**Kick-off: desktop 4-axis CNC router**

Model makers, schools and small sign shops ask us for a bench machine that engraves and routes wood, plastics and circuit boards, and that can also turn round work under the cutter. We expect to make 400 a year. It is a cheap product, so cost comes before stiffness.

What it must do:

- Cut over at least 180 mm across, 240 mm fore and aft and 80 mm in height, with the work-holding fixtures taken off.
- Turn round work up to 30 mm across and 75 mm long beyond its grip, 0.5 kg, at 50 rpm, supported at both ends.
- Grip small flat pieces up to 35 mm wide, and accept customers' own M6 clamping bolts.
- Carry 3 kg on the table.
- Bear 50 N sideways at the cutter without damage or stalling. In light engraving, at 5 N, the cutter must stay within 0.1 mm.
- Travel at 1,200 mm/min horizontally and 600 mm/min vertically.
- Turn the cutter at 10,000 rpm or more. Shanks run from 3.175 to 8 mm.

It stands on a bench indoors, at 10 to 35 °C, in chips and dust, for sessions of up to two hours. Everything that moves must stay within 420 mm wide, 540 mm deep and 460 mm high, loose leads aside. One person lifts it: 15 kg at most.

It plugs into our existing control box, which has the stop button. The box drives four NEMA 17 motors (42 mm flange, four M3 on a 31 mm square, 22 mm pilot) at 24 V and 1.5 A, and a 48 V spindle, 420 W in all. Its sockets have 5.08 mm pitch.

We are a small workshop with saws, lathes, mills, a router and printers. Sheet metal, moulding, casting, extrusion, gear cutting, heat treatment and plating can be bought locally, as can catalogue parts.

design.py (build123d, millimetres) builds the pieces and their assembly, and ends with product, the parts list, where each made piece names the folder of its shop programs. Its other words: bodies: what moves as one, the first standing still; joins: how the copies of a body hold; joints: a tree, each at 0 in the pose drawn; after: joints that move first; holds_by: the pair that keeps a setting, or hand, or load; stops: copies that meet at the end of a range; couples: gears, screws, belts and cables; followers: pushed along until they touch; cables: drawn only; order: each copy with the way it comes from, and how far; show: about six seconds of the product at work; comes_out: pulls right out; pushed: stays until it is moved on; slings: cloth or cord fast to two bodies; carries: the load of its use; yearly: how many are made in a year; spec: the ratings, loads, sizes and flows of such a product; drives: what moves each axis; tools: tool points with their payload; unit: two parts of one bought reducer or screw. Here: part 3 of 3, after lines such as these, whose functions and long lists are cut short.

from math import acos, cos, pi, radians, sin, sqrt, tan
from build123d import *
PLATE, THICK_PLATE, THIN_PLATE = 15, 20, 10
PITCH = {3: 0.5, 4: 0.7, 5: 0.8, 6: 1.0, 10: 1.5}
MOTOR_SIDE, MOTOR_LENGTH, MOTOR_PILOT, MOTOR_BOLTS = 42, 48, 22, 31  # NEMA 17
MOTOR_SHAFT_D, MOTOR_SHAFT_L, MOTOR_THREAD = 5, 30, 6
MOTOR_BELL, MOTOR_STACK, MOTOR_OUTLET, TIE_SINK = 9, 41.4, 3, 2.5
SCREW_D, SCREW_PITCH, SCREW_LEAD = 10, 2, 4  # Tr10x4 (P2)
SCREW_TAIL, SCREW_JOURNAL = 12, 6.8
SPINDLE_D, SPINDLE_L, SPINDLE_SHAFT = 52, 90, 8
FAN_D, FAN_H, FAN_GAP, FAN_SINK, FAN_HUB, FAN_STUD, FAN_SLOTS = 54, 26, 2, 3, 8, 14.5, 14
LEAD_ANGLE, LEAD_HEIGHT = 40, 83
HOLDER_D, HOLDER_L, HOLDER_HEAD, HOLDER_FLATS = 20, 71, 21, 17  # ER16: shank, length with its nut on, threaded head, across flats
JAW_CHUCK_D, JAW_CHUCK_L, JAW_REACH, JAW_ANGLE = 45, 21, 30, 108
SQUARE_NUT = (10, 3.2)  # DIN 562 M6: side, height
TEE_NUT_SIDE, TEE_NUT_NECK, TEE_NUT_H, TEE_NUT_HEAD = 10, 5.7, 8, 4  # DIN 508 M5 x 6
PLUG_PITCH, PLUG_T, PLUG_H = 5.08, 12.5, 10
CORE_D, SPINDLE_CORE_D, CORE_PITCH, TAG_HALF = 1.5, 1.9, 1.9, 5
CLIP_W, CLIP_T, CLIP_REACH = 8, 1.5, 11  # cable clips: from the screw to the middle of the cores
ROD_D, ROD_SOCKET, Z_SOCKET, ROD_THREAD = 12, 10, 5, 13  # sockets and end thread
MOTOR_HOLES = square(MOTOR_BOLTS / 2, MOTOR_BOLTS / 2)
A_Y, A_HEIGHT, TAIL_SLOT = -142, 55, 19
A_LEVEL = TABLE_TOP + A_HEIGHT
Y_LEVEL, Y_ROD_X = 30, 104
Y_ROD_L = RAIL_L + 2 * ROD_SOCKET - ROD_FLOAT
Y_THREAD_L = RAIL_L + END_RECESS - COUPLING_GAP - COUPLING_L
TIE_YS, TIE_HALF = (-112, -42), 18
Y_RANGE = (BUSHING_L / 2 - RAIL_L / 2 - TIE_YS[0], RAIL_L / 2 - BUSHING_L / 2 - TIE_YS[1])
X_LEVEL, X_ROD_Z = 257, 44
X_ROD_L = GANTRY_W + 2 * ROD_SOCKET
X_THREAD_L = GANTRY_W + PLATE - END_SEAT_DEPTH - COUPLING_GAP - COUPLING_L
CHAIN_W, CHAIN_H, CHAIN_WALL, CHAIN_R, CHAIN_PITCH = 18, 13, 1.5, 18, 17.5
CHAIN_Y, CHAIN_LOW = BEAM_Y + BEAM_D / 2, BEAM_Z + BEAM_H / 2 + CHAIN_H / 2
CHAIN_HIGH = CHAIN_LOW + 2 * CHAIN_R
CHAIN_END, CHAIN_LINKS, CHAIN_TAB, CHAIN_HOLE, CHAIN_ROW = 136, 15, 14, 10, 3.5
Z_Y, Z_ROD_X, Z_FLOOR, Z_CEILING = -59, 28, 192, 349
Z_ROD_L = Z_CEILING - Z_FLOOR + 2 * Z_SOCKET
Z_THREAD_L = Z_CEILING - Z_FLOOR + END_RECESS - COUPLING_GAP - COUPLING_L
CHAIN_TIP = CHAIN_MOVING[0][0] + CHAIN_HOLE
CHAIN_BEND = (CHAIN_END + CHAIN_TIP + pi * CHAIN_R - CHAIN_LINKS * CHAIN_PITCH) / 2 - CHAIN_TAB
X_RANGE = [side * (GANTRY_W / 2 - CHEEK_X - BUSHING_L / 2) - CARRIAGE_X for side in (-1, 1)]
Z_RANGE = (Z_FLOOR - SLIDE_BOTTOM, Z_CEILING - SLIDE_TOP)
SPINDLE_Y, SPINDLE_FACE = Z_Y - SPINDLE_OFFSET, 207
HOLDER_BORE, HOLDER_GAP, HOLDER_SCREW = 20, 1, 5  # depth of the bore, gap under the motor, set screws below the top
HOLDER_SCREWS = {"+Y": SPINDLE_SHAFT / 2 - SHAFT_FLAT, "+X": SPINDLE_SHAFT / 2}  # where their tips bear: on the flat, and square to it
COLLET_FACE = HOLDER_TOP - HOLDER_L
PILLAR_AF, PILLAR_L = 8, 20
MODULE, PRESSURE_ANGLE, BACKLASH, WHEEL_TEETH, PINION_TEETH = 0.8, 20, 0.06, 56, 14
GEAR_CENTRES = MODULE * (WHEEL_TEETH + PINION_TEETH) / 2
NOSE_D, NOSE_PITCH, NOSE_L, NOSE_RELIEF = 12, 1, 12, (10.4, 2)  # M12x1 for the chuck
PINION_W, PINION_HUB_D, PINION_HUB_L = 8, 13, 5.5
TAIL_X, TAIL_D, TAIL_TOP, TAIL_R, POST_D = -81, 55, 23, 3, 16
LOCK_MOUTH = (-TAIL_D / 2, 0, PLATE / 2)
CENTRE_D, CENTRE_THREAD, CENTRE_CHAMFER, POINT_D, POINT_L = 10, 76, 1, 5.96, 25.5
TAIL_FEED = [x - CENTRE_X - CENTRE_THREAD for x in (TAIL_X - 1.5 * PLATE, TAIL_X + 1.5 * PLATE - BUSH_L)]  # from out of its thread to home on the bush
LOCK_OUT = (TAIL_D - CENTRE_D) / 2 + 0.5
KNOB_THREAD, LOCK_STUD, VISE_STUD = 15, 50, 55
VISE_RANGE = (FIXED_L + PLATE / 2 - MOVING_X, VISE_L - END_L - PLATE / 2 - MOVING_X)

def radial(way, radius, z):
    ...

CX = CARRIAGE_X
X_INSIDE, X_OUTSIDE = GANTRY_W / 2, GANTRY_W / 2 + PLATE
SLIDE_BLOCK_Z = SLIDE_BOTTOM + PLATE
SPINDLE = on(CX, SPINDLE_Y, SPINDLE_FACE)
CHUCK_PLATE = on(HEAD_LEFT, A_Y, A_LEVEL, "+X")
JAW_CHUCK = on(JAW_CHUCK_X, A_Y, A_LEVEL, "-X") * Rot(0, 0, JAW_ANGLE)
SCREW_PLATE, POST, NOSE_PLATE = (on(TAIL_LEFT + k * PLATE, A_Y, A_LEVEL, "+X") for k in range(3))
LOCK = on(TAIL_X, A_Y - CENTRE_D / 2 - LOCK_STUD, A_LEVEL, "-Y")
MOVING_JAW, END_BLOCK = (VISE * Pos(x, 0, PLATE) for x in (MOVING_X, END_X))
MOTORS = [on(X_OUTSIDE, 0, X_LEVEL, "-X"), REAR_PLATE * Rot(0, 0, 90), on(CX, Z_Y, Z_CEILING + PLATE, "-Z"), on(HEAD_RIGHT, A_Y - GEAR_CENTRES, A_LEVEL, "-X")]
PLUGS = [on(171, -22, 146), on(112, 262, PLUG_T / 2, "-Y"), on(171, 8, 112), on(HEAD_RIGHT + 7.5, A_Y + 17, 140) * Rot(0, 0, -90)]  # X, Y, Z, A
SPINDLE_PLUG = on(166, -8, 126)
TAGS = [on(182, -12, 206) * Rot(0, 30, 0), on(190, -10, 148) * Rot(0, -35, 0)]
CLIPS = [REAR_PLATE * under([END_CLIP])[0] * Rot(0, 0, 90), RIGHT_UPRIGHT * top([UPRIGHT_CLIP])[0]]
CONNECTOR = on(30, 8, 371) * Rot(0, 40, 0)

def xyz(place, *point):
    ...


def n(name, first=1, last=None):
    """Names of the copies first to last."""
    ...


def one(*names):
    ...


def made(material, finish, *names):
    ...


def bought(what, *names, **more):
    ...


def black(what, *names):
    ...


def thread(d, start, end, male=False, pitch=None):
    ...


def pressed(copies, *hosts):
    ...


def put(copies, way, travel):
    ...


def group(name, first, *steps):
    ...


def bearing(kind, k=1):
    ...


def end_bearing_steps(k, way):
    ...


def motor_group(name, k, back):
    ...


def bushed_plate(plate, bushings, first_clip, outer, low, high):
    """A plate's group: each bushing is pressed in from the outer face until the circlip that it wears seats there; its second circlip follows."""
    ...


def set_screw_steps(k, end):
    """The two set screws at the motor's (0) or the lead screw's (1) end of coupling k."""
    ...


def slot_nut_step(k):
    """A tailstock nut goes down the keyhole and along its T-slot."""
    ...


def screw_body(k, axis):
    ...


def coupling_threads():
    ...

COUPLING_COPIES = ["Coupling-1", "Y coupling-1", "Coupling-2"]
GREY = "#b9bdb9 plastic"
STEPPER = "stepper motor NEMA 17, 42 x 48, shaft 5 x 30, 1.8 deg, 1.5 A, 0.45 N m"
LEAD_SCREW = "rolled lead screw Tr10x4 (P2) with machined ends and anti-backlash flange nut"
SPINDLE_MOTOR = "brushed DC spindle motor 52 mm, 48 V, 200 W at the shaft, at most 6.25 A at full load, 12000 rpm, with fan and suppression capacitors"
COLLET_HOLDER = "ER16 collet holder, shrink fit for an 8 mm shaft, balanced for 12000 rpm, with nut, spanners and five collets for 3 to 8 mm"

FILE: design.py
LOCK_SCREW, VISE_SCREW = "star knob 33 mm with moulded-in stud M6 x 35, brass-tipped", "star knob 25 mm with moulded-in stud M6 x 40"
THRUST = 94  # N: 0.2 N m running torque, 4 mm lead, 30% efficiency

YOKE = (one("Front tie", "Rear tie", "Yoke web") + n("Yoke screw", 1, 4) + n("Y ball bushing", 1, 4) + n("Bushing circlip", 1, 8) + n("Lead nut", 2) + n("Flange screw", 5, 8)
        + n("Gantry dowel", 1, 4))
PORTAL = (one("Left upright", "Right upright", "Cross beam", "Cable chain", "Stepper", "Screw bearing outer ring") + n("Gantry washer", 1, 8) + n("Gantry bolt", 1, 8) + n("X rod", 1, 2)
          + n("X rod screw", 1, 4) + n("Beam bracket", 1, 2) + n("Bracket screw", 1, 4) + n("Beam screw", 1, 4) + n("Beam nut", 1, 4) + n("Chain screw", 1, 2)
          + n("Stepper tie screw", 1, 4) + n("Motor screw", 1, 4) + n("Motor washer", 1, 4) + n("Retaining washer", 1, 2) + n("Retaining screw", 1, 2))
HANK = one("Loom clip", "Motor plug", "Spindle plug") + n("Motor plug", 3) + n("Lead tag", 1, 2) + n("Clip screw", 2)

MOTOR_CORES, SPINDLE_CORES = ("#d82420", "#1f6fd8", "#14a884", "#141414"), ("#d82420", "#141414")
ALONG_X, ALONG_Y, ALONG_Z = Vector(CORE_PITCH, 0, 0), Vector(0, CORE_PITCH, 0), Vector(0, 0, CORE_PITCH)


def lead(colours, *stations):
    """Cores side by side. A station is a body, a point, the step from core to core (None: square to the run, in the plane y = const) and, at the ends, the direction."""
    points = [Vector(station[1]) for station in stations]
    run = []
    for k, (body, _, across, *way) in enumerate(stations):
        way = Vector(way[0]) if way else (points[k + 1] - points[k]).normalized() + (points[k] - points[k - 1]).normalized()
        run.append((body, points[k], way.cross(Vector(0, 1, 0)).normalized() * CORE_PITCH if across is None else across, way.normalized()))
    return [{"d": CORE_D if colours == MOTOR_CORES else SPINDLE_CORE_D, "finish": f"{colour} rubber",
             "through": [[body, [round(v, 2) for v in point + across * (k - (len(colours) - 1) / 2)], [round(v, 3) for v in way]] for body, point, across, way in run]}
            for k, colour in enumerate(colours)]


def along(place, *vector):
    return Vector(xyz(place, *vector)) - Vector(xyz(place))


def outlet(body, motor, across):
    return body, xyz(motor, 0, -MOTOR_SIDE / 2 - MOTOR_OUTLET, MOTOR_BELL / 2 - MOTOR_LENGTH), across, along(motor, 0, -1, 0)


def terminals(body, plug, side=1):
    return body, xyz(plug), along(plug, side * PLUG_PITCH, 0, 0), along(plug, 0, 0, -1)


def hanging(*points):
    return [("gantry", point, None) for point in points]


def through_tag(tag):
    return [("gantry", xyz(tag, 0, 0, z), None, along(tag, 0, 0, -1)) for z in (TAG_HALF, -TAG_HALF)]


def through_clip(body, clip, d=CORE_D, shift=0):
    return [(body, xyz(clip, CLIP_REACH + shift, y, d / 2), along(clip, CORE_PITCH, 0, 0), along(clip, 0, -1, 0)) for y in (CLIP_W / 2, -CLIP_W / 2)]


def through_chain(shift):
    """Down behind the top plate, through the chain, round the back of the right upright and under its clip."""
    y, middle = CHAIN_Y + shift, CHAIN_LOW + CHAIN_R
    return [("carriage", (CHAIN_TIP - 4, y, CHAIN_HIGH + 18), ALONG_Y, (0, 0, -1)), ("carriage", (CHAIN_TIP - CHAIN_TAB - 3, y, CHAIN_HIGH), ALONG_Y, (-1, 0, 0)),
            ("gantry", (CHAIN_BEND, y, CHAIN_HIGH), ALONG_Y, (-1, 0, 0)),
            ("gantry", (CHAIN_BEND - CHAIN_R, y, middle), ALONG_Y, (0, 0, -1)), ("gantry", (CHAIN_BEND, y, CHAIN_LOW), ALONG_Y, (1, 0, 0)),
            ("gantry", (CHAIN_END - CHAIN_TAB - 4, y, CHAIN_LOW), ALONG_Y, (1, 0, 0)), ("gantry", (CHAIN_END - 1, y + 1, CHAIN_LOW + 9), ALONG_Y),
            ("gantry", (X_INSIDE + 6, y + 5, CHAIN_LOW + 10), ALONG_Y), ("gantry", (X_OUTSIDE + 5, y + 2, CHAIN_LOW - 6), ALONG_Y),
            *through_clip("gantry", CLIPS[1], SPINDLE_CORE_D, shift)]


def wound_on_motor(start=155, turns=2.9, pitch=9, reach=24.5):
    """As shipped, the A lead lies in loose turns round its motor; unwound, it runs forward off the table to the control box."""
    stations = []
    for k in range(1, int(8 * turns)):
        angle, r = radians(45 * k), reach * (1.18 if k % 2 else 1)
        stations.append(("frame", (start - pitch * (k - 1) / 8, A_Y - GEAR_CENTRES - r * sin(angle), A_LEVEL - r * cos(angle)), ALONG_X * 1.2))
    return stations[:-2]


# Untied, the hank trails from the right upright to the control box in one free loop, which follows the gantry.
# The X, Y, Z and spindle leads are half a metre longer than drawn
CABLES = [
    *lead(MOTOR_CORES, outlet("gantry", MOTORS[0], ALONG_Y), ("gantry", (197, -6, 222), ALONG_Y + ALONG_X * 0.5), *through_tag(TAGS[0]),
          *hanging((172, -12, 182), (180, -4, 166), (196, 0, 176), (200, 0, 198), (183, -2, 214), (168, -6, 202), (166, -14, 180), (170, -20, 162)), terminals("gantry", PLUGS[0])),
    *lead(MOTOR_CORES, outlet("frame", MOTORS[1], ALONG_Z * -1), ("frame", (42, 232, Y_LEVEL), ALONG_Z * -1), ("frame", (50, 210, Y_LEVEL), ALONG_Z * -1),
          *through_clip("frame", CLIPS[0]), ("frame", (92, 212, 24), (ALONG_X - ALONG_Z) * 0.7), ("frame", (109, 238, 10), ALONG_X), terminals("frame", PLUGS[1])),
    *lead(MOTOR_CORES, outlet("carriage", MOTORS[2], ALONG_X * -1), ("carriage", (8, -12, 394), ALONG_X * -1), ("carriage", (14, 16, 368), ALONG_Y - ALONG_X * 0.5),
          ("carriage", (20, CHAIN_Y + 1, 328), ALONG_Y), *through_chain(CORE_PITCH),
          *hanging((169, 10, 186), (171, -8, 172)), *through_tag(TAGS[1]), *hanging((202, -8, 128), (194, -2, 114), (184, 4, 124), (175, 8, 126)), terminals("gantry", PLUGS[2])),
    *lead(MOTOR_CORES, outlet("frame", MOTORS[3], ALONG_X), ("frame", (163, A_Y - GEAR_CENTRES - 8, 110), ALONG_X), *wound_on_motor(),
          ("frame", (133, A_Y + 1, 163), ALONG_X * 0.7 - ALONG_Y), terminals("frame", PLUGS[3])),
    *lead(SPINDLE_CORES, ("slide", xyz(SPINDLE * Rot(0, 0, LEAD_ANGLE), SPINDLE_D / 2 + 2, 0, LEAD_HEIGHT), ALONG_Y * -1, along(Rot(0, 0, LEAD_ANGLE), 1, 0, 0)),
          ("slide", (39, -87, 306), ALONG_Y * -1), ("slide", (46, -82, 339), ALONG_Y * -1), ("carriage", (50, -62, 369), ALONG_X * -1), ("carriage", (57, -22, 377), ALONG_X * -1),
          ("carriage", (47, 1, 382), ALONG_Y * -1), ("carriage", xyz(CONNECTOR, 0, 0, 8), along(CONNECTOR, 5, 0, 0), along(CONNECTOR, 0, 0, -1))),
    *lead(SPINDLE_CORES, ("carriage", xyz(CONNECTOR, 0, 0, -9), along(CONNECTOR, 5, 0, 0), along(CONNECTOR, 0, 0, -1)), ("carriage", (21, 20, 350), ALONG_Y),
          ("carriage", (25, CHAIN_Y - 5, 322), ALONG_Y), *through_chain(-2 * CORE_PITCH), *hanging((163, 4, 184), (164, -12, 166), (165, -8, 145)), terminals("gantry", SPINDLE_PLUG)),
]

product = {
    "name": "Desktop 4-axis CNC router",
    "yearly": 400,
    "pieces": {
        **made("PVC", GREY, "Base front plate", "Base rear plate", "Side rail", "Table", "Front tie", "Rear tie", "Yoke web",
               "Carriage web", "Left cheek", "Right cheek", "Z bottom plate", "Z top plate", "Slide block",
               "Headstock base", "Headstock chuck plate", "Headstock motor plate", "Tailstock base", "Tailstock nose plate",
               "Vise base", "Vise fixed jaw", "Vise moving jaw", "Vise end block"),
        "Tailstock screw plate": {"folder": "tailstock_screw_plate", "material": "PVC", "finish": GREY, "threads": [thread(CENTRE_D, (0, 0, 0), (0, 0, PLATE))]},
        "Handwheel": {"folder": "handwheel", "material": "PVC", "finish": GREY, "threads": [thread(CENTRE_D, (0, 0, 0), (0, 0, PLATE))]},
        "Tail centre": {"folder": "tail_centre", "material": "alloy steel 42CrMo4", "finish": "blackened steel", "threads": [thread(CENTRE_D, (0, 0, 0), (0, 0, CENTRE_THREAD), True)]},
        "Tailstock post": {"folder": "tailstock_post", "material": "PVC", "finish": GREY, "threads": [thread(6, LOCK_MOUTH, (LOCK_MOUTH[0] + POST_D, *LOCK_MOUTH[1:]))]},
        **made("acetal (POM)", "#ecebdc plastic", "Shaft gear"),
        **made("aluminium 6063-T6", "#2a2b2d anodised aluminium", "Cross beam"),
        **made("aluminium 6061-T6", "aluminium", "Left upright", "Right upright", "Lower spindle clamp", "Upper spindle clamp"),
        **made("steel DC01", "#8f8748 zinc steel", "Beam bracket"),
        **made("steel C45", "blackened steel", "Rotary shaft"),
        **made("cast iron", "cast iron", "Tail bush"),

        **bought(STEPPER, "Stepper", finish="black paint", grams=270, threads=[thread(3, (x, y, z0), (x, y, z1)) for x, y in MOTOR_HOLES for z0, z1 in ((0, -MOTOR_THREAD), (-MOTOR_THREAD, -20))]),

        **bought(STEPPER, "Stepper rotor", finish="steel", grams=75),
        **{f"{axis} lead screw": {"bought": LEAD_SCREW, "finish": "#4a4a48 steel", "material": "steel C45", "threads": [thread(5, (0, 0, end), (0, 0, end - ROD_THREAD))]}
           for axis, length in zip("XYZ", (X_THREAD_L, Y_THREAD_L, Z_THREAD_L)) for end in [length + SCREW_JOURNAL]},
        **bought(LEAD_SCREW, "Lead nut", finish="brass", material="brass C360"),
        **{f"{axis} rod": {"bought": f"linear shaft 12 h6 x {length}, hardened and ground, both ends tapped M5", "finish": "steel", "material": "hardened shaft steel",
                           "threads": [thread(5, (0, 0, 0), (0, 0, ROD_THREAD)), thread(5, (0, 0, length), (0, 0, length - ROD_THREAD))]}
           for axis, length in zip("XYZ", (X_ROD_L, Y_ROD_L, Z_ROD_L))},
        **bought("rigid shaft coupling 19 x 25, bores 5 and 8", "Coupling", finish="aluminium", material="aluminium 6061-T6", threads=coupling_threads()),
        **bought("helical beam coupling 19 x 25, bores 5 and 8", "Y coupling", finish="aluminium", material="aluminium 6061-T6", threads=coupling_threads()),
        **bought("hexagon spacer M4 x 20, tapped through", "Pillar", finish="brass", material="brass C360", threads=[thread(4, (0, 0, 0), (0, 0, PILLAR_L))]),
        **bought("linear ball bushing LM12UU", "X ball bushing", "Y ball bushing", "Z ball bushing", finish="steel", material="bearing steel 100Cr6", grams=40),
        **bought("BEARING 608", "Screw bearing inner ring", "Screw bearing outer ring", "Rear bearing inner ring", "Rear bearing outer ring"),
        **bought("BEARING 6901", "Rotary bearing inner ring", "Rotary bearing outer ring"),
        **bought(SPINDLE_MOTOR, "Spindle motor", finish="chrome", grams=480),
        **bought(SPINDLE_MOTOR, "Spindle rotor", finish="steel", grams=270,
                 threads=[thread(5, (0, 0, z + FAN_STUD), (0, 0, z + 2), True) for z in [SPINDLE_L + FAN_GAP + FAN_H - FAN_SINK - FAN_HUB]]),
        **bought(SPINDLE_MOTOR, "Spindle fan", finish="black plastic", material="PA6", grams=18),
        **bought(COLLET_HOLDER, "Collet holder", finish="steel", material="steel C45",
                 threads=[thread(4, xyz(radial(way, HOLDER_D / 2, -HOLDER_SCREW)), xyz(radial(way, SPINDLE_SHAFT / 2, -HOLDER_SCREW))) for way in HOLDER_SCREWS]),
        **bought(COLLET_HOLDER, "Collet nut", finish="blackened steel", material="steel C45"),
        **bought("three-jaw scroll chuck 45 mm, M12x1", "Rotary chuck", finish="zinc", material="zinc", grams=170, threads=[thread(NOSE_D, (0, 0, 0), (0, 0, NOSE_L + 1), pitch=NOSE_PITCH)]),
        **bought("spur pinion, module 0.8, 14 teeth, bore 5", "Motor pinion", finish="brass", material="brass C360",
                 threads=[thread(3, (0, PINION_HUB_D / 2, z), (0, MOTOR_SHAFT_D / 2, z)) for z in [PINION_W + PINION_HUB_L / 2]]),
        **bought(LOCK_SCREW, "Lock knob", finish="black plastic", material="PA6"),
        **bought(LOCK_SCREW, "Lock stud", finish="zinc steel", threads=[thread(6, (0, 0, -KNOB_THREAD), (0, 0, -LOCK_STUD), True)]),  # drawn in one with its brass tip
        **bought(VISE_SCREW, "Vise knob", finish="black plastic", material="PA6"),
        **bought(VISE_SCREW, "Vise stud", finish="zinc steel", threads=[thread(6, (0, 0, -KNOB_THREAD), (0, 0, -VISE_STUD), True)]),
        **bought("cable chain 10 x 15, R18, with end links and their strain-relief combs", "Cable chain", finish="black plastic", material="PA6"),
        **bought("terminal plug, 4 poles, 5.08 mm, 300 V 10 A", "Motor plug", finish="#5fc04a plastic", material="PA6", grams=7),
        **bought("terminal plug, 2 poles, 5.08 mm, 300 V 10 A", "Spindle plug", finish="#5fc04a plastic", material="PA6", grams=4),
        **bought("wire-to-wire connector, 2 poles, 250 V 10 A", "Spindle connector", finish="#f2eee0 plastic", material="PA6", grams=3),
        **bought("packing plug of the scroll chuck", "Chuck plug", finish="#e01810 plastic", material="PP", prop=True),
        **bought("cable marker tag", "Lead tag", finish="#e8442e plastic", material="PA6"),
        **bought("rubber foot 20 x 8 with steel insert", "Foot", finish="black rubber", material="rubber"),
        **bought("retaining ring DIN 471 21 x 1.2, a spring clip", "Bushing circlip", finish="blackened steel", material="spring steel", flexible=True),
        **bought("nylon cable clip for four cores", "Lead clip", finish="black plastic", material="PA6"),
        **bought("nylon cable clip for six cores", "Loom clip", finish="black plastic", material="PA6"),
        **bought("spring pin ISO 8752 3 x 18", "Gear pin", finish="blackened steel", material="spring steel"),
        **bought("square nut DIN 562 M6", "Tailstock nut", finish="zinc steel", threads=[thread(6, (0, 0, 0), (0, 0, SQUARE_NUT[1]))]),
        **bought("T-slot nut DIN 508 M5 x 6", "Vise keeper", finish="blackened steel", threads=[thread(5, (0, 0, 0), (0, 0, -TEE_NUT_H))]),

        **black("ISO4762 M3x12", "Flange screw"),
        **black("ISO4762 M3x16", "Z motor screw"),
        **black("ISO4762 M3x20", "Motor screw"),
        **black("ISO4762 M4x12", "Foot screw"),
        **black("ISO4762 M4x20", "Carriage screw", "Slide screw", "Pillar screw", "Rib screw"),
        **black("ISO4762 M4x25", "Yoke screw"),
        **black("ISO4762 M4x40", "Post screw"),
        **black("ISO4762 M5x16", "Z rod screw", "Fixed jaw screw", "Keeper screw"),
        **black("ISO4762 M5x20", "Headstock screw", "Tailstock screw", "Vise screw"),
        **black("ISO4762 M5x25", "Rail screw", "Table screw"),
        **black("ISO4762 M5x35", "Vise bolt"),
        **black("ISO4762 M6x25", "Tailstock bolt"),
        **black("ISO4762 M6x30", "Gantry bolt", "Headstock bolt"),
        **black("ISO4762 M6x50", "Pinch bolt"),
        **black("ISO7380 M3x6", "Chain screw"),
        **black("ISO7380 M3x8", "Chain arm screw", "Clip screw"),
        **black("ISO7380 M4x10", "Bracket screw", "Beam screw", "Retaining screw"),
        **black("ISO7380 M5x10", "Journal screw"),
        **black("ISO7380 M5x16", "X rod screw", "Y rod screw"),
        **black("ISO4026 M3x4", "Pinion set screw"),
        **black("ISO4026 M4x5", "Coupling set screw", "Holder set screw"),
        **black("ISO7089 M6", "Tailstock washer", "Pinch washer"),
        **black("ISO4032 M6", "Pinch nut", "Vise nut", "Vise thrust nut"),
        **bought("ISO7045 M3x35", "Stepper tie screw", finish="zinc steel"),
        **bought("ISO7089 M3", "Motor washer"),
        **bought("ISO7089 M4", "Retaining washer"),
        **bought("ISO7089 M5", "Journal washer", "Shaft washer"),
        **bought("ISO7089 M6", "Gantry washer"),
        **bought("ISO10511 M4", "Beam nut"),
        **bought("ISO7040 M5", "Fan nut", "Shaft nut"),
        **bought("ISO4032 M10", "Handwheel nut"),
        **bought("ISO2338 4x16", "Carriage dowel", "Gantry dowel", "Table dowel", "Tailstock dowel"),
        **bought("ISO2338 4x30", "Headstock dowel"),
        **bought("ISO2338 7x12", "Tailstock key"),
    },
    "bodies": {
        "frame": one("Base front plate"),
        "gantry": YOKE + PORTAL + HANK,
        "carriage": (one("Carriage web", "Left cheek", "Right cheek", "Z bottom plate", "Z top plate", "Lead nut", "Spindle connector") + n("X ball bushing", 1, 4) + n("Bushing circlip", 9, 16)
                     + n("Carriage dowel", 1, 6) + n("Carriage screw", 1, 6) + n("Z rod", 1, 2) + n("Z rod screw", 1, 4) + n("Flange screw", 1, 4) + n("Stepper", 3) + n("Stepper tie screw", 9, 12)
                     + n("Z motor screw", 1, 4) + n("Screw bearing outer ring", 3) + n("Retaining washer", 5, 6) + n("Retaining screw", 5, 6) + n("Chain arm screw", 1, 2)),
        "slide": (one("Slide block", "Lower spindle clamp", "Upper spindle clamp", "Spindle motor") + n("Z ball bushing", 1, 4) + n("Slide screw", 1, 8) + n("Pinch bolt", 1, 2)
                  + n("Pinch washer", 1, 2) + n("Pinch nut", 1, 2) + n("Lead nut", 3) + n("Flange screw", 9, 12)),
        "spindle": one("Spindle rotor", "Spindle fan", "Fan nut", "Collet holder", "Collet nut") + n("Holder set screw", 1, 2),
        **{f"{axis} screw": screw_body(k, axis) for k, axis in enumerate("XYZ", 1)},
        "rotary": one("Rotary shaft", "Shaft washer", "Shaft nut", "Shaft gear", "Gear pin", "Rotary chuck", "Chuck plug", "Rotary bearing inner ring", "Rear bearing inner ring"),
        "A rotor": n("Stepper rotor", 4) + one("Motor pinion", "Pinion set screw"),
        "tail centre": one("Tail centre", "Handwheel", "Handwheel nut"),
        "tail lock": one("Lock stud", "Lock knob"),
        "vise screw": one("Vise stud", "Vise knob", "Vise thrust nut"),
        "vise jaw": one("Vise moving jaw") + n("Vise keeper", 1, 2) + n("Keeper screw", 1, 2),
    },
    "joins": [
        *pressed(n("Y ball bushing", 1, 4), *2 * ["Front tie"], *2 * ["Rear tie"]),
        *pressed(n("X ball bushing", 1, 4), *2 * ["Left cheek"], *2 * ["Right cheek"]),
        *[[b, host, "press"] for b, clamp_name in zip(n("Z ball bushing", 1, 4), 2 * ["Lower spindle clamp-1"] + 2 * ["Upper spindle clamp-1"]) for host in ("Slide block-1", clamp_name)],
        *pressed(n("Screw bearing outer ring", 1, 3), "Left upright", "Base front plate", "Z bottom plate"),
        *pressed(one("Rotary bearing outer ring", "Rear bearing outer ring"), "Headstock chuck plate", "Headstock motor plate"),
        *pressed(n("Carriage dowel", 1, 6), *2 * ["Left cheek", "Carriage web", "Right cheek"]),
        *pressed(n("Gantry dowel", 1, 4), *2 * ["Front tie", "Rear tie"]),
        *pressed(n("Table dowel", 1, 2), "Base front plate", "Base rear plate"),
        *pressed(n("Headstock dowel", 1, 2), "Headstock chuck plate", "Headstock motor plate"),
        *pressed(n("Tailstock dowel", 1, 2) + n("Tailstock key", 1, 2), "Tailstock screw plate", "Tailstock nose plate", *2 * ["Tailstock base"]),
        *pressed(2 * one("Gear pin"), "Rotary shaft", "Shaft gear"),
        ["Rear bearing inner ring-1", "Rotary shaft-1", "press"],
        ["Collet holder-1", "Spindle rotor-1", "press"],
        ["Tail bush-1", "Tailstock nose plate-1", "press"],
        ["Vise thrust nut-1", "Vise stud-1", "glue"],  # high-strength thread locker
        # Medium thread locker on the screws that turn with a shaft.
        *[[screw, host, "glue"] for screw, host in zip(n("Journal screw", 1, 3) + one("Handwheel nut", "Pinion set screw"),
                                                       one("X lead screw", "Y lead screw", "Z lead screw", "Tail centre", "Motor pinion"))],
        *[[screw, host, "glue"] for k, host in enumerate(COUPLING_COPIES, 1) for screw in n("Coupling set screw", 4 * k - 3, 4 * k)],
        *[[screw, "Collet holder-1", "glue"] for screw in n("Holder set screw", 1, 2)],
        ["Spindle motor-1", "Upper spindle clamp-1", "clamp"],
        ["Spindle motor-1", "Lower spindle clamp-1", "clamp"],
    ],
    "joints": [
        # Fully raised, a cutter that is long enough to reach the table passes over every fixture; lower down the program keeps it clear of them.
        {"name": "Y", "type": "slide", "on": "frame", "moves": "gantry", "at": [Y_ROD_X, TIE_YS[0], Y_LEVEL], "axis": [0, 1, 0], "range": list(Y_RANGE), "after": {"Z": Z_RANGE[1]}},
        {"name": "X", "type": "slide", "on": "gantry", "moves": "carriage", "at": [CX, 0, X_LEVEL + X_ROD_Z], "axis": [1, 0, 0], "range": list(X_RANGE), "after": {"Z": Z_RANGE[1]}},
        {"name": "Z", "type": "slide", "on": "carriage", "moves": "slide", "at": [CX + Z_ROD_X, Z_Y, SLIDE_BLOCK_Z], "axis": [0, 0, 1], "range": list(Z_RANGE)},
        {"name": "A", "type": "hinge", "on": "frame", "moves": "rotary", "at": xyz(CHUCK_PLATE), "axis": [1, 0, 0]},
        {"name": "spindle", "type": "hinge", "on": "slide", "moves": "spindle", "at": xyz(SPINDLE), "axis": [0, 0, -1]},
        {"name": "X screw", "type": "hinge", "on": "gantry", "moves": "X screw", "at": xyz(MOTORS[0]), "axis": [1, 0, 0]},
        {"name": "Y screw", "type": "hinge", "on": "frame", "moves": "Y screw", "at": xyz(MOTORS[1]), "axis": [0, 1, 0]},
        {"name": "Z screw", "type": "hinge", "on": "carriage", "moves": "Z screw", "at": xyz(MOTORS[2]), "axis": [0, 0, 1]},
        {"name": "A rotor", "type": "hinge", "on": "frame", "moves": "A rotor", "at": xyz(MOTORS[3]), "axis": [1, 0, 0]},
        {"name": "tail lock", "type": "screw", "on": "frame", "moves": "tail lock", "at": xyz(LOCK), "axis": [0, -1, 0], "pitch": PITCH[6], "range": [0, 360 * LOCK_OUT / PITCH[6]], "comes_out": True},
        {"name": "tail feed", "type": "screw", "on": "frame", "moves": "tail centre", "at": xyz(SCREW_PLATE), "axis": [1, 0, 0], "pitch": PITCH[10],
         "range": [360 * mm / PITCH[10] for mm in TAIL_FEED], "after": {"tail lock": 360}, "holds_by": one("Lock stud", "Tail centre"), "comes_out": True},
        {"name": "vise screw", "type": "screw", "on": "frame", "moves": "vise screw", "at": xyz(END_BLOCK, 0, 0, PLATE / 2), "axis": [1, 0, 0], "pitch": PITCH[6],
         "range": [360 * mm / PITCH[6] for mm in VISE_RANGE]},
        {"name": "vise jaw", "type": "slide", "on": "frame", "moves": "vise jaw", "at": xyz(MOVING_JAW), "axis": [1, 0, 0], "range": list(VISE_RANGE)},
    ],
    "stops": [
        {"joint": "X", "at": X_RANGE[0], "between": one("X ball bushing", "Left upright")},
        {"joint": "X", "at": X_RANGE[1], "between": ["X ball bushing-3", "Right upright-1"]},
        {"joint": "Y", "at": Y_RANGE[0], "between": one("Y ball bushing", "Base front plate")},
        {"joint": "Y", "at": Y_RANGE[1], "between": ["Y ball bushing-3", "Base rear plate-1"]},
        {"joint": "Z", "at": Z_RANGE[0], "between": one("Lower spindle clamp", "Z bottom plate")},
        {"joint": "Z", "at": Z_RANGE[1], "between": one("Upper spindle clamp", "Z top plate")},
    ],
    "couples": [
        *[{"follows": f"{axis} screw", "drive": axis, "ratio": -360 / SCREW_LEAD, "between": [f"{axis} lead screw-1", f"Lead nut-{k}"], "unit": True} for k, axis in enumerate("XYZ", 1)],
        {"follows": "A rotor", "drive": "A", "ratio": -WHEEL_TEETH / PINION_TEETH, "between": one("Motor pinion", "Shaft gear")},
    ],
    "followers": [{"joint": "vise jaw", "between": one("Vise moving jaw", "Vise thrust nut"), "pushed": True}],
    "drives": [
        *[{"joint": axis, "by": [f"Stepper-{k}", f"Stepper rotor-{k}"], "rated": THRUST, "peak": 190, "speed": speed} for k, (axis, speed) in enumerate(zip("XYZ", (25, 25, 13.3)), 1)],
        {"joint": "A", "by": ["Stepper-4", "Stepper rotor-4"], "rated": 0.8, "peak": 1.6, "speed": 360},
        {"joint": "spindle", "by": one("Spindle motor", "Spindle rotor"), "rated": 0.16, "peak": 0.23, "speed": 72000},
    ],
    "tools": [
        {"on": "Collet holder-1", "at": [CX, SPINDLE_Y, COLLET_FACE], "payload_kg": 0.05},
        {"on": "Rotary chuck-1", "at": xyz(JAW_CHUCK, 0, 0, JAW_REACH), "payload_kg": 0.5},
    ],
    "slings": [["Cable chain-1", "gantry", "carriage"]],  # a chain of hinged links that rolls on the beam, drawn as one piece that folds
    "carries": [{"on": ["Table-1"], "newtons": 30}],
    # The control box stands apart, with the mains fuse and earth, and takes the five green plugs. Its latching stop button cuts both rails.
    # 24 V 5 A: four chopper drivers set to 1.5 A, halved at rest. X, Y and A motors by their own four 0.5 mm2 cores (red and blue one winding,
    #   green and black the other); the Z motor's run through the cable chain.
    # 48 V, limited to 10 A: the spindle relay, by a red and a black 0.75 mm2 core through the chain and the white connector. The fan sits on its shaft.
    # There is no brake, encoder or sensor on the machine.
    "cables": CABLES,
    "order": [
        # The steppers come with their tie screws fitted, and the spindle with its fan nut; here these are steps of their own
        motor_group("X motor", 1, "+X"), motor_group("Y motor", 2, "+Y"), motor_group("Z motor", 3, "+Z"), motor_group("A motor", 4, "+X"),
        group("headstock front", one("Headstock chuck plate"),
              put(bearing("Rotary"), "-X", 15), put(one("Rotary shaft"), "-X", 60), put(one("Shaft gear"), "+X", 45), put(one("Gear pin"), "+Z", 40),
              put(n("Pillar", 1, 4), "+X", 35), put(n("Pillar screw", 1, 4), "-X", 30)),
        # The shaft's nut is run up until the end play is gone, and stays in reach beside the motor.
        group("headstock", one("Headstock motor plate"),
              put(bearing("Rear"), "+X", 15), put(["@A motor"], "+X", 35), put(n("Motor washer", 9, 12), "-X", 20), put(n("Motor screw", 9, 12), "-X", 30),
              put(one("Motor pinion"), "-X", 20), put(one("Pinion set screw"), "+Z", 30), put(["@headstock front"], "-X", 40),
              put(n("Pillar screw", 5, 8), "+X", 30), put(one("Shaft washer"), "+X", 60), put(one("Shaft nut"), "+X", 60),
              put(n("Headstock dowel", 1, 2), "-Z", 15), put(one("Headstock base"), "-Z", 30), put(n("Headstock screw", 1, 4), "-Z", 30)),
        group("tail centre", one("Tail centre"), put(one("Handwheel nut"), "-X", 30), put(one("Handwheel"), "-X", 20)),
        # The centre goes through its thread and its bush before the base is screwed on.
        group("tailstock", one("Tailstock nose plate"),
              put(one("Tail bush"), "-X", 20), put(one("Tailstock post"), "-X", 10), put(one("Tailstock screw plate"), "-X", 10), put(n("Post screw", 1), "-X", 50),
              put(["@tail centre"], "-X", 60), put(n("Post screw", 2), "+X", 50), put(n("Tailstock dowel", 1, 2), "-Z", 15),
              put(one("Tailstock base"), "-Z", 20), put(n("Tailstock screw", 1, 4), "-Z", 30), put(n("Tailstock key", 1, 2), "-Z", 15)),
        group("vise", one("Vise base"),
              put(n("Vise keeper", 1, 2), "-Z", 20), put(one("Vise moving jaw"), "+Z", 20), put(n("Keeper screw", 1, 2), "+Z", 30),
              put(one("Vise end block"), "+Z", 20), put(n("Vise screw", 1, 2), "+Z", 30), put(one("Vise nut", "Vise thrust nut"), "+Z", 20), put(one("Vise stud", "Vise knob"), "+X", 45)),
        *bushed_plate("Front tie", n("Y ball bushing", 1, 2), 1, "-Y", "+Y", "-Y"), *bushed_plate("Rear tie", n("Y ball bushing", 3, 4), 5, "+Y", "-Y", "+Y"),
        *bushed_plate("Left cheek", n("X ball bushing", 1, 2), 9, "-X", "-X", "+X"), *bushed_plate("Right cheek", n("X ball bushing", 3, 4), 13, "+X", "-X", "+X"),
        group("yoke", one("Yoke web"),
              put(["@front tie"], "-Y", 20), put(["@rear tie"], "+Y", 20), put(n("Yoke screw", 1, 2), "-Y", 30), put(n("Yoke screw", 3, 4), "+Y", 30),
              put(one("Y lead screw") + n("Lead nut", 2), "-Y", 310), put(n("Flange screw", 5, 8), "-Y", 20), put(n("Gantry dowel", 1, 2), "-X", 15), put(n("Gantry dowel", 3, 4), "+X", 15)),
        group("slide", one("Slide block"),
              put(one("Z lead screw") + n("Lead nut", 3), "-Z", 110), put(n("Flange screw", 9, 12), "-Z", 20), put(n("Z ball bushing", 1, 2), "-Z", 25), put(n("Z ball bushing", 3, 4), "+Z", 25),
              put(one("Lower spindle clamp"), "-Z", 45), put(one("Upper spindle clamp"), "+Z", 75), put(n("Slide screw", 1, 4), "-Z", 30), put(n("Slide screw", 5, 8), "+Z", 30),
              put(n("Pinch nut", 1, 2), "+Z", 18)),
        group("Z foot", one("Z bottom plate"), *end_bearing_steps(3, "+Z"), put(n("Z rod", 1, 2), "+Z", 20), put(n("Z rod screw", 1, 2), "-Z", 25)),
        group("Z head", one("Z top plate"), put(["@Z motor"], "+Z", 35), put(n("Z motor screw", 1, 4), "-Z", 25)),
        group("carriage", one("Carriage web"),
              put(one("X lead screw", "Lead nut"), "-X", 145), put(n("Flange screw", 1, 4), "-X", 20), put(["@Z foot"], "-Z", 180),
              put(["@left cheek"], "-X", 145), put(["@right cheek"], "+X", 120), put(n("Carriage dowel", 1, 3), "-Z", 30), put(n("Carriage screw", 1, 3), "-Z", 30),
              put(n("Carriage dowel", 4, 6), "+Z", 15), put(["@slide"], "+Z", 185), put(n("Journal washer", 3), "-Z", 10), put(n("Journal screw", 3), "-Z", 20),
              put(n("Coupling", 2), "+Z", 40), *set_screw_steps(3, 1), put(["@Z head"], "+Z", 30), put(n("Carriage screw", 4, 6), "+Z", 30), put(n("Z rod screw", 3, 4), "+Z", 25),
              *set_screw_steps(3, 0)),
        group("spindle", one("Spindle motor", "Spindle rotor", "Spindle fan"),
              put(one("Fan nut"), "+Z", 10), put(one("Collet holder", "Collet nut"), "-Z", 25), put(n("Holder set screw", 1), "+Y", 25), put(n("Holder set screw", 2), "+X", 25)),
        group("left upright", one("Left upright"), *end_bearing_steps(1, "-X")),
        group("beam", one("Cross beam"), put(n("Beam bracket", 1, 2), "-Y", 10), put(n("Beam screw", 1, 4), "-Y", 25), put(n("Beam nut", 1, 4), "+Y", 25)),

        {"put": one("Base front plate")}, *end_bearing_steps(2, "+Y"),
        put(n("Y rod", 1, 2), "+Y", 30), put(n("Y rod screw", 1, 2), "-Y", 25),
        put(["@yoke"], "+Y", 410), put(n("Journal washer", 2), "-Y", 10), put(n("Journal screw", 2), "-Y", 20), put(one("Y coupling"), "+Y", 30), *set_screw_steps(2, 1),
        put(n("Side rail", 1, 2), "+Z", 30), put(n("Rail screw", 1, 2), "-Y", 30), put(one("Base rear plate"), "+Y", 20), put(n("Rail screw", 3, 4), "+Y", 30),
        put(["@Y motor"], "+Y", 35), put(n("Motor washer", 5, 8), "-Y", 10), put(n("Motor screw", 5, 8), "-Y", 25), *set_screw_steps(2, 0),
        put(n("Table dowel", 1, 2), "+Z", 15), put(one("Table"), "+Z", 20), put(n("Table screw", 1, 6), "+Z", 30), put(n("Rib screw", 1, 6), "-Z", 70),
        put(n("Foot", 1, 4), "-Z", 10), put(n("Foot screw", 1, 4), "-Z", 20),
        put(["@vise"], "+Z", 20), put(n("Vise bolt", 1, 2) + n("Vise screw", 3, 4), "+Z", 45), put(one("Vise fixed jaw"), "+Z", 20), put(n("Fixed jaw screw", 1, 2), "+Z", 25),
        *[slot_nut_step(k) for k in range(1, 5)],
        put(["@headstock"], "+Z", 40), put(n("Headstock bolt", 1, 3), "+Z", 40), put(one("Rotary chuck"), "-X", 20), put(one("Chuck plug"), "-X", 20),
        put(["@tailstock"], "+Z", 20), put(n("Tailstock washer", 1, 4), "+Z", 10), put(n("Tailstock bolt", 1, 4), "+Z", 45), put(one("Lock stud", "Lock knob"), "-Y", 30),
        put(["@left upright"], "-X", 40), put(n("Gantry washer", 1, 4), "-X", 10), put(n("Gantry bolt", 1, 4), "-X", 35), put(n("X rod", 1, 2), "+X", 20), put(n("X rod screw", 1, 2), "-X", 25),
        put(["@carriage"], "+X", 310), put(n("Journal washer", 1), "-X", 10), put(n("Journal screw", 1), "-X", 20), put(n("Coupling", 1), "+X", 40), *set_screw_steps(1, 1),
        put(one("Right upright"), "+X", 50), put(n("Gantry washer", 5, 8), "+X", 10), put(n("Gantry bolt", 5, 8), "+X", 35), put(n("X rod screw", 3, 4), "+X", 25),
        put(["@X motor"], "+X", 35), put(n("Motor washer", 1, 4), "-X", 10), put(n("Motor screw", 1, 4), "-X", 25), *set_screw_steps(1, 0),
        put(["@beam"], "+Y", 40), put(n("Bracket screw", 1, 2), "+X", 40), put(n("Bracket screw", 3, 4), "-X", 40),
        put(["@spindle"], "+Z", 160), put(n("Pinch washer", 1, 2), "-Y", 20), put(n("Pinch bolt", 1, 2), "-Y", 55),
        put(one("Cable chain"), "+Y", 30), put(n("Chain screw", 1, 2) + n("Chain arm screw", 1, 2), "+Z", 20),
        put(one("Lead clip"), "+Y", 10), put(n("Clip screw", 1), "+Y", 15), put(one("Loom clip"), "+X", 10), put(n("Clip screw", 2), "+X", 15),
        put(one("Spindle connector"), "+Z", 20), put(n("Motor plug", 1, 4) + n("Lead tag", 1, 2) + one("Spindle plug"), "+X", 60),
    ],
    "show": [
        {"move": {"Z": 66, "spindle": 720}, "seconds": 0.8},
        {"move": {"X": -70, "Y": 200, "spindle": 1440}, "seconds": 1.2},
        {"move": {"Z": -20, "spindle": 2160}, "seconds": 0.7},
        {"move": {"X": 40, "Y": 130, "spindle": 2880}, "seconds": 0.8},
        {"move": {"Z": 66, "spindle": 3600}, "seconds": 0.7},
        {"move": {"X": -28, "Y": A_Y - SPINDLE_Y, "spindle": 4320}, "seconds": 1.2},
        {"move": {"Z": 30, "spindle": 4680}, "seconds": 0.4},
        {"move": {"X": 8, "A": 540, "spindle": 6120}, "seconds": 1.8, "steady": True},
    ],
    "spec": {"grams": 14500, "volts": 48, "watts": 420,
             "loads": [{"on": "Collet holder-1", "newtons": 50, "way": way, "at": [CX, SPINDLE_Y, COLLET_FACE]} for way in ([1, 0, 0], [0, 1, 0])],
             "mates": [["Right upright-1", "NEMA 17"], ["Base rear plate-1", "NEMA 17"], ["Z top plate-1", "NEMA 17"]]},
}
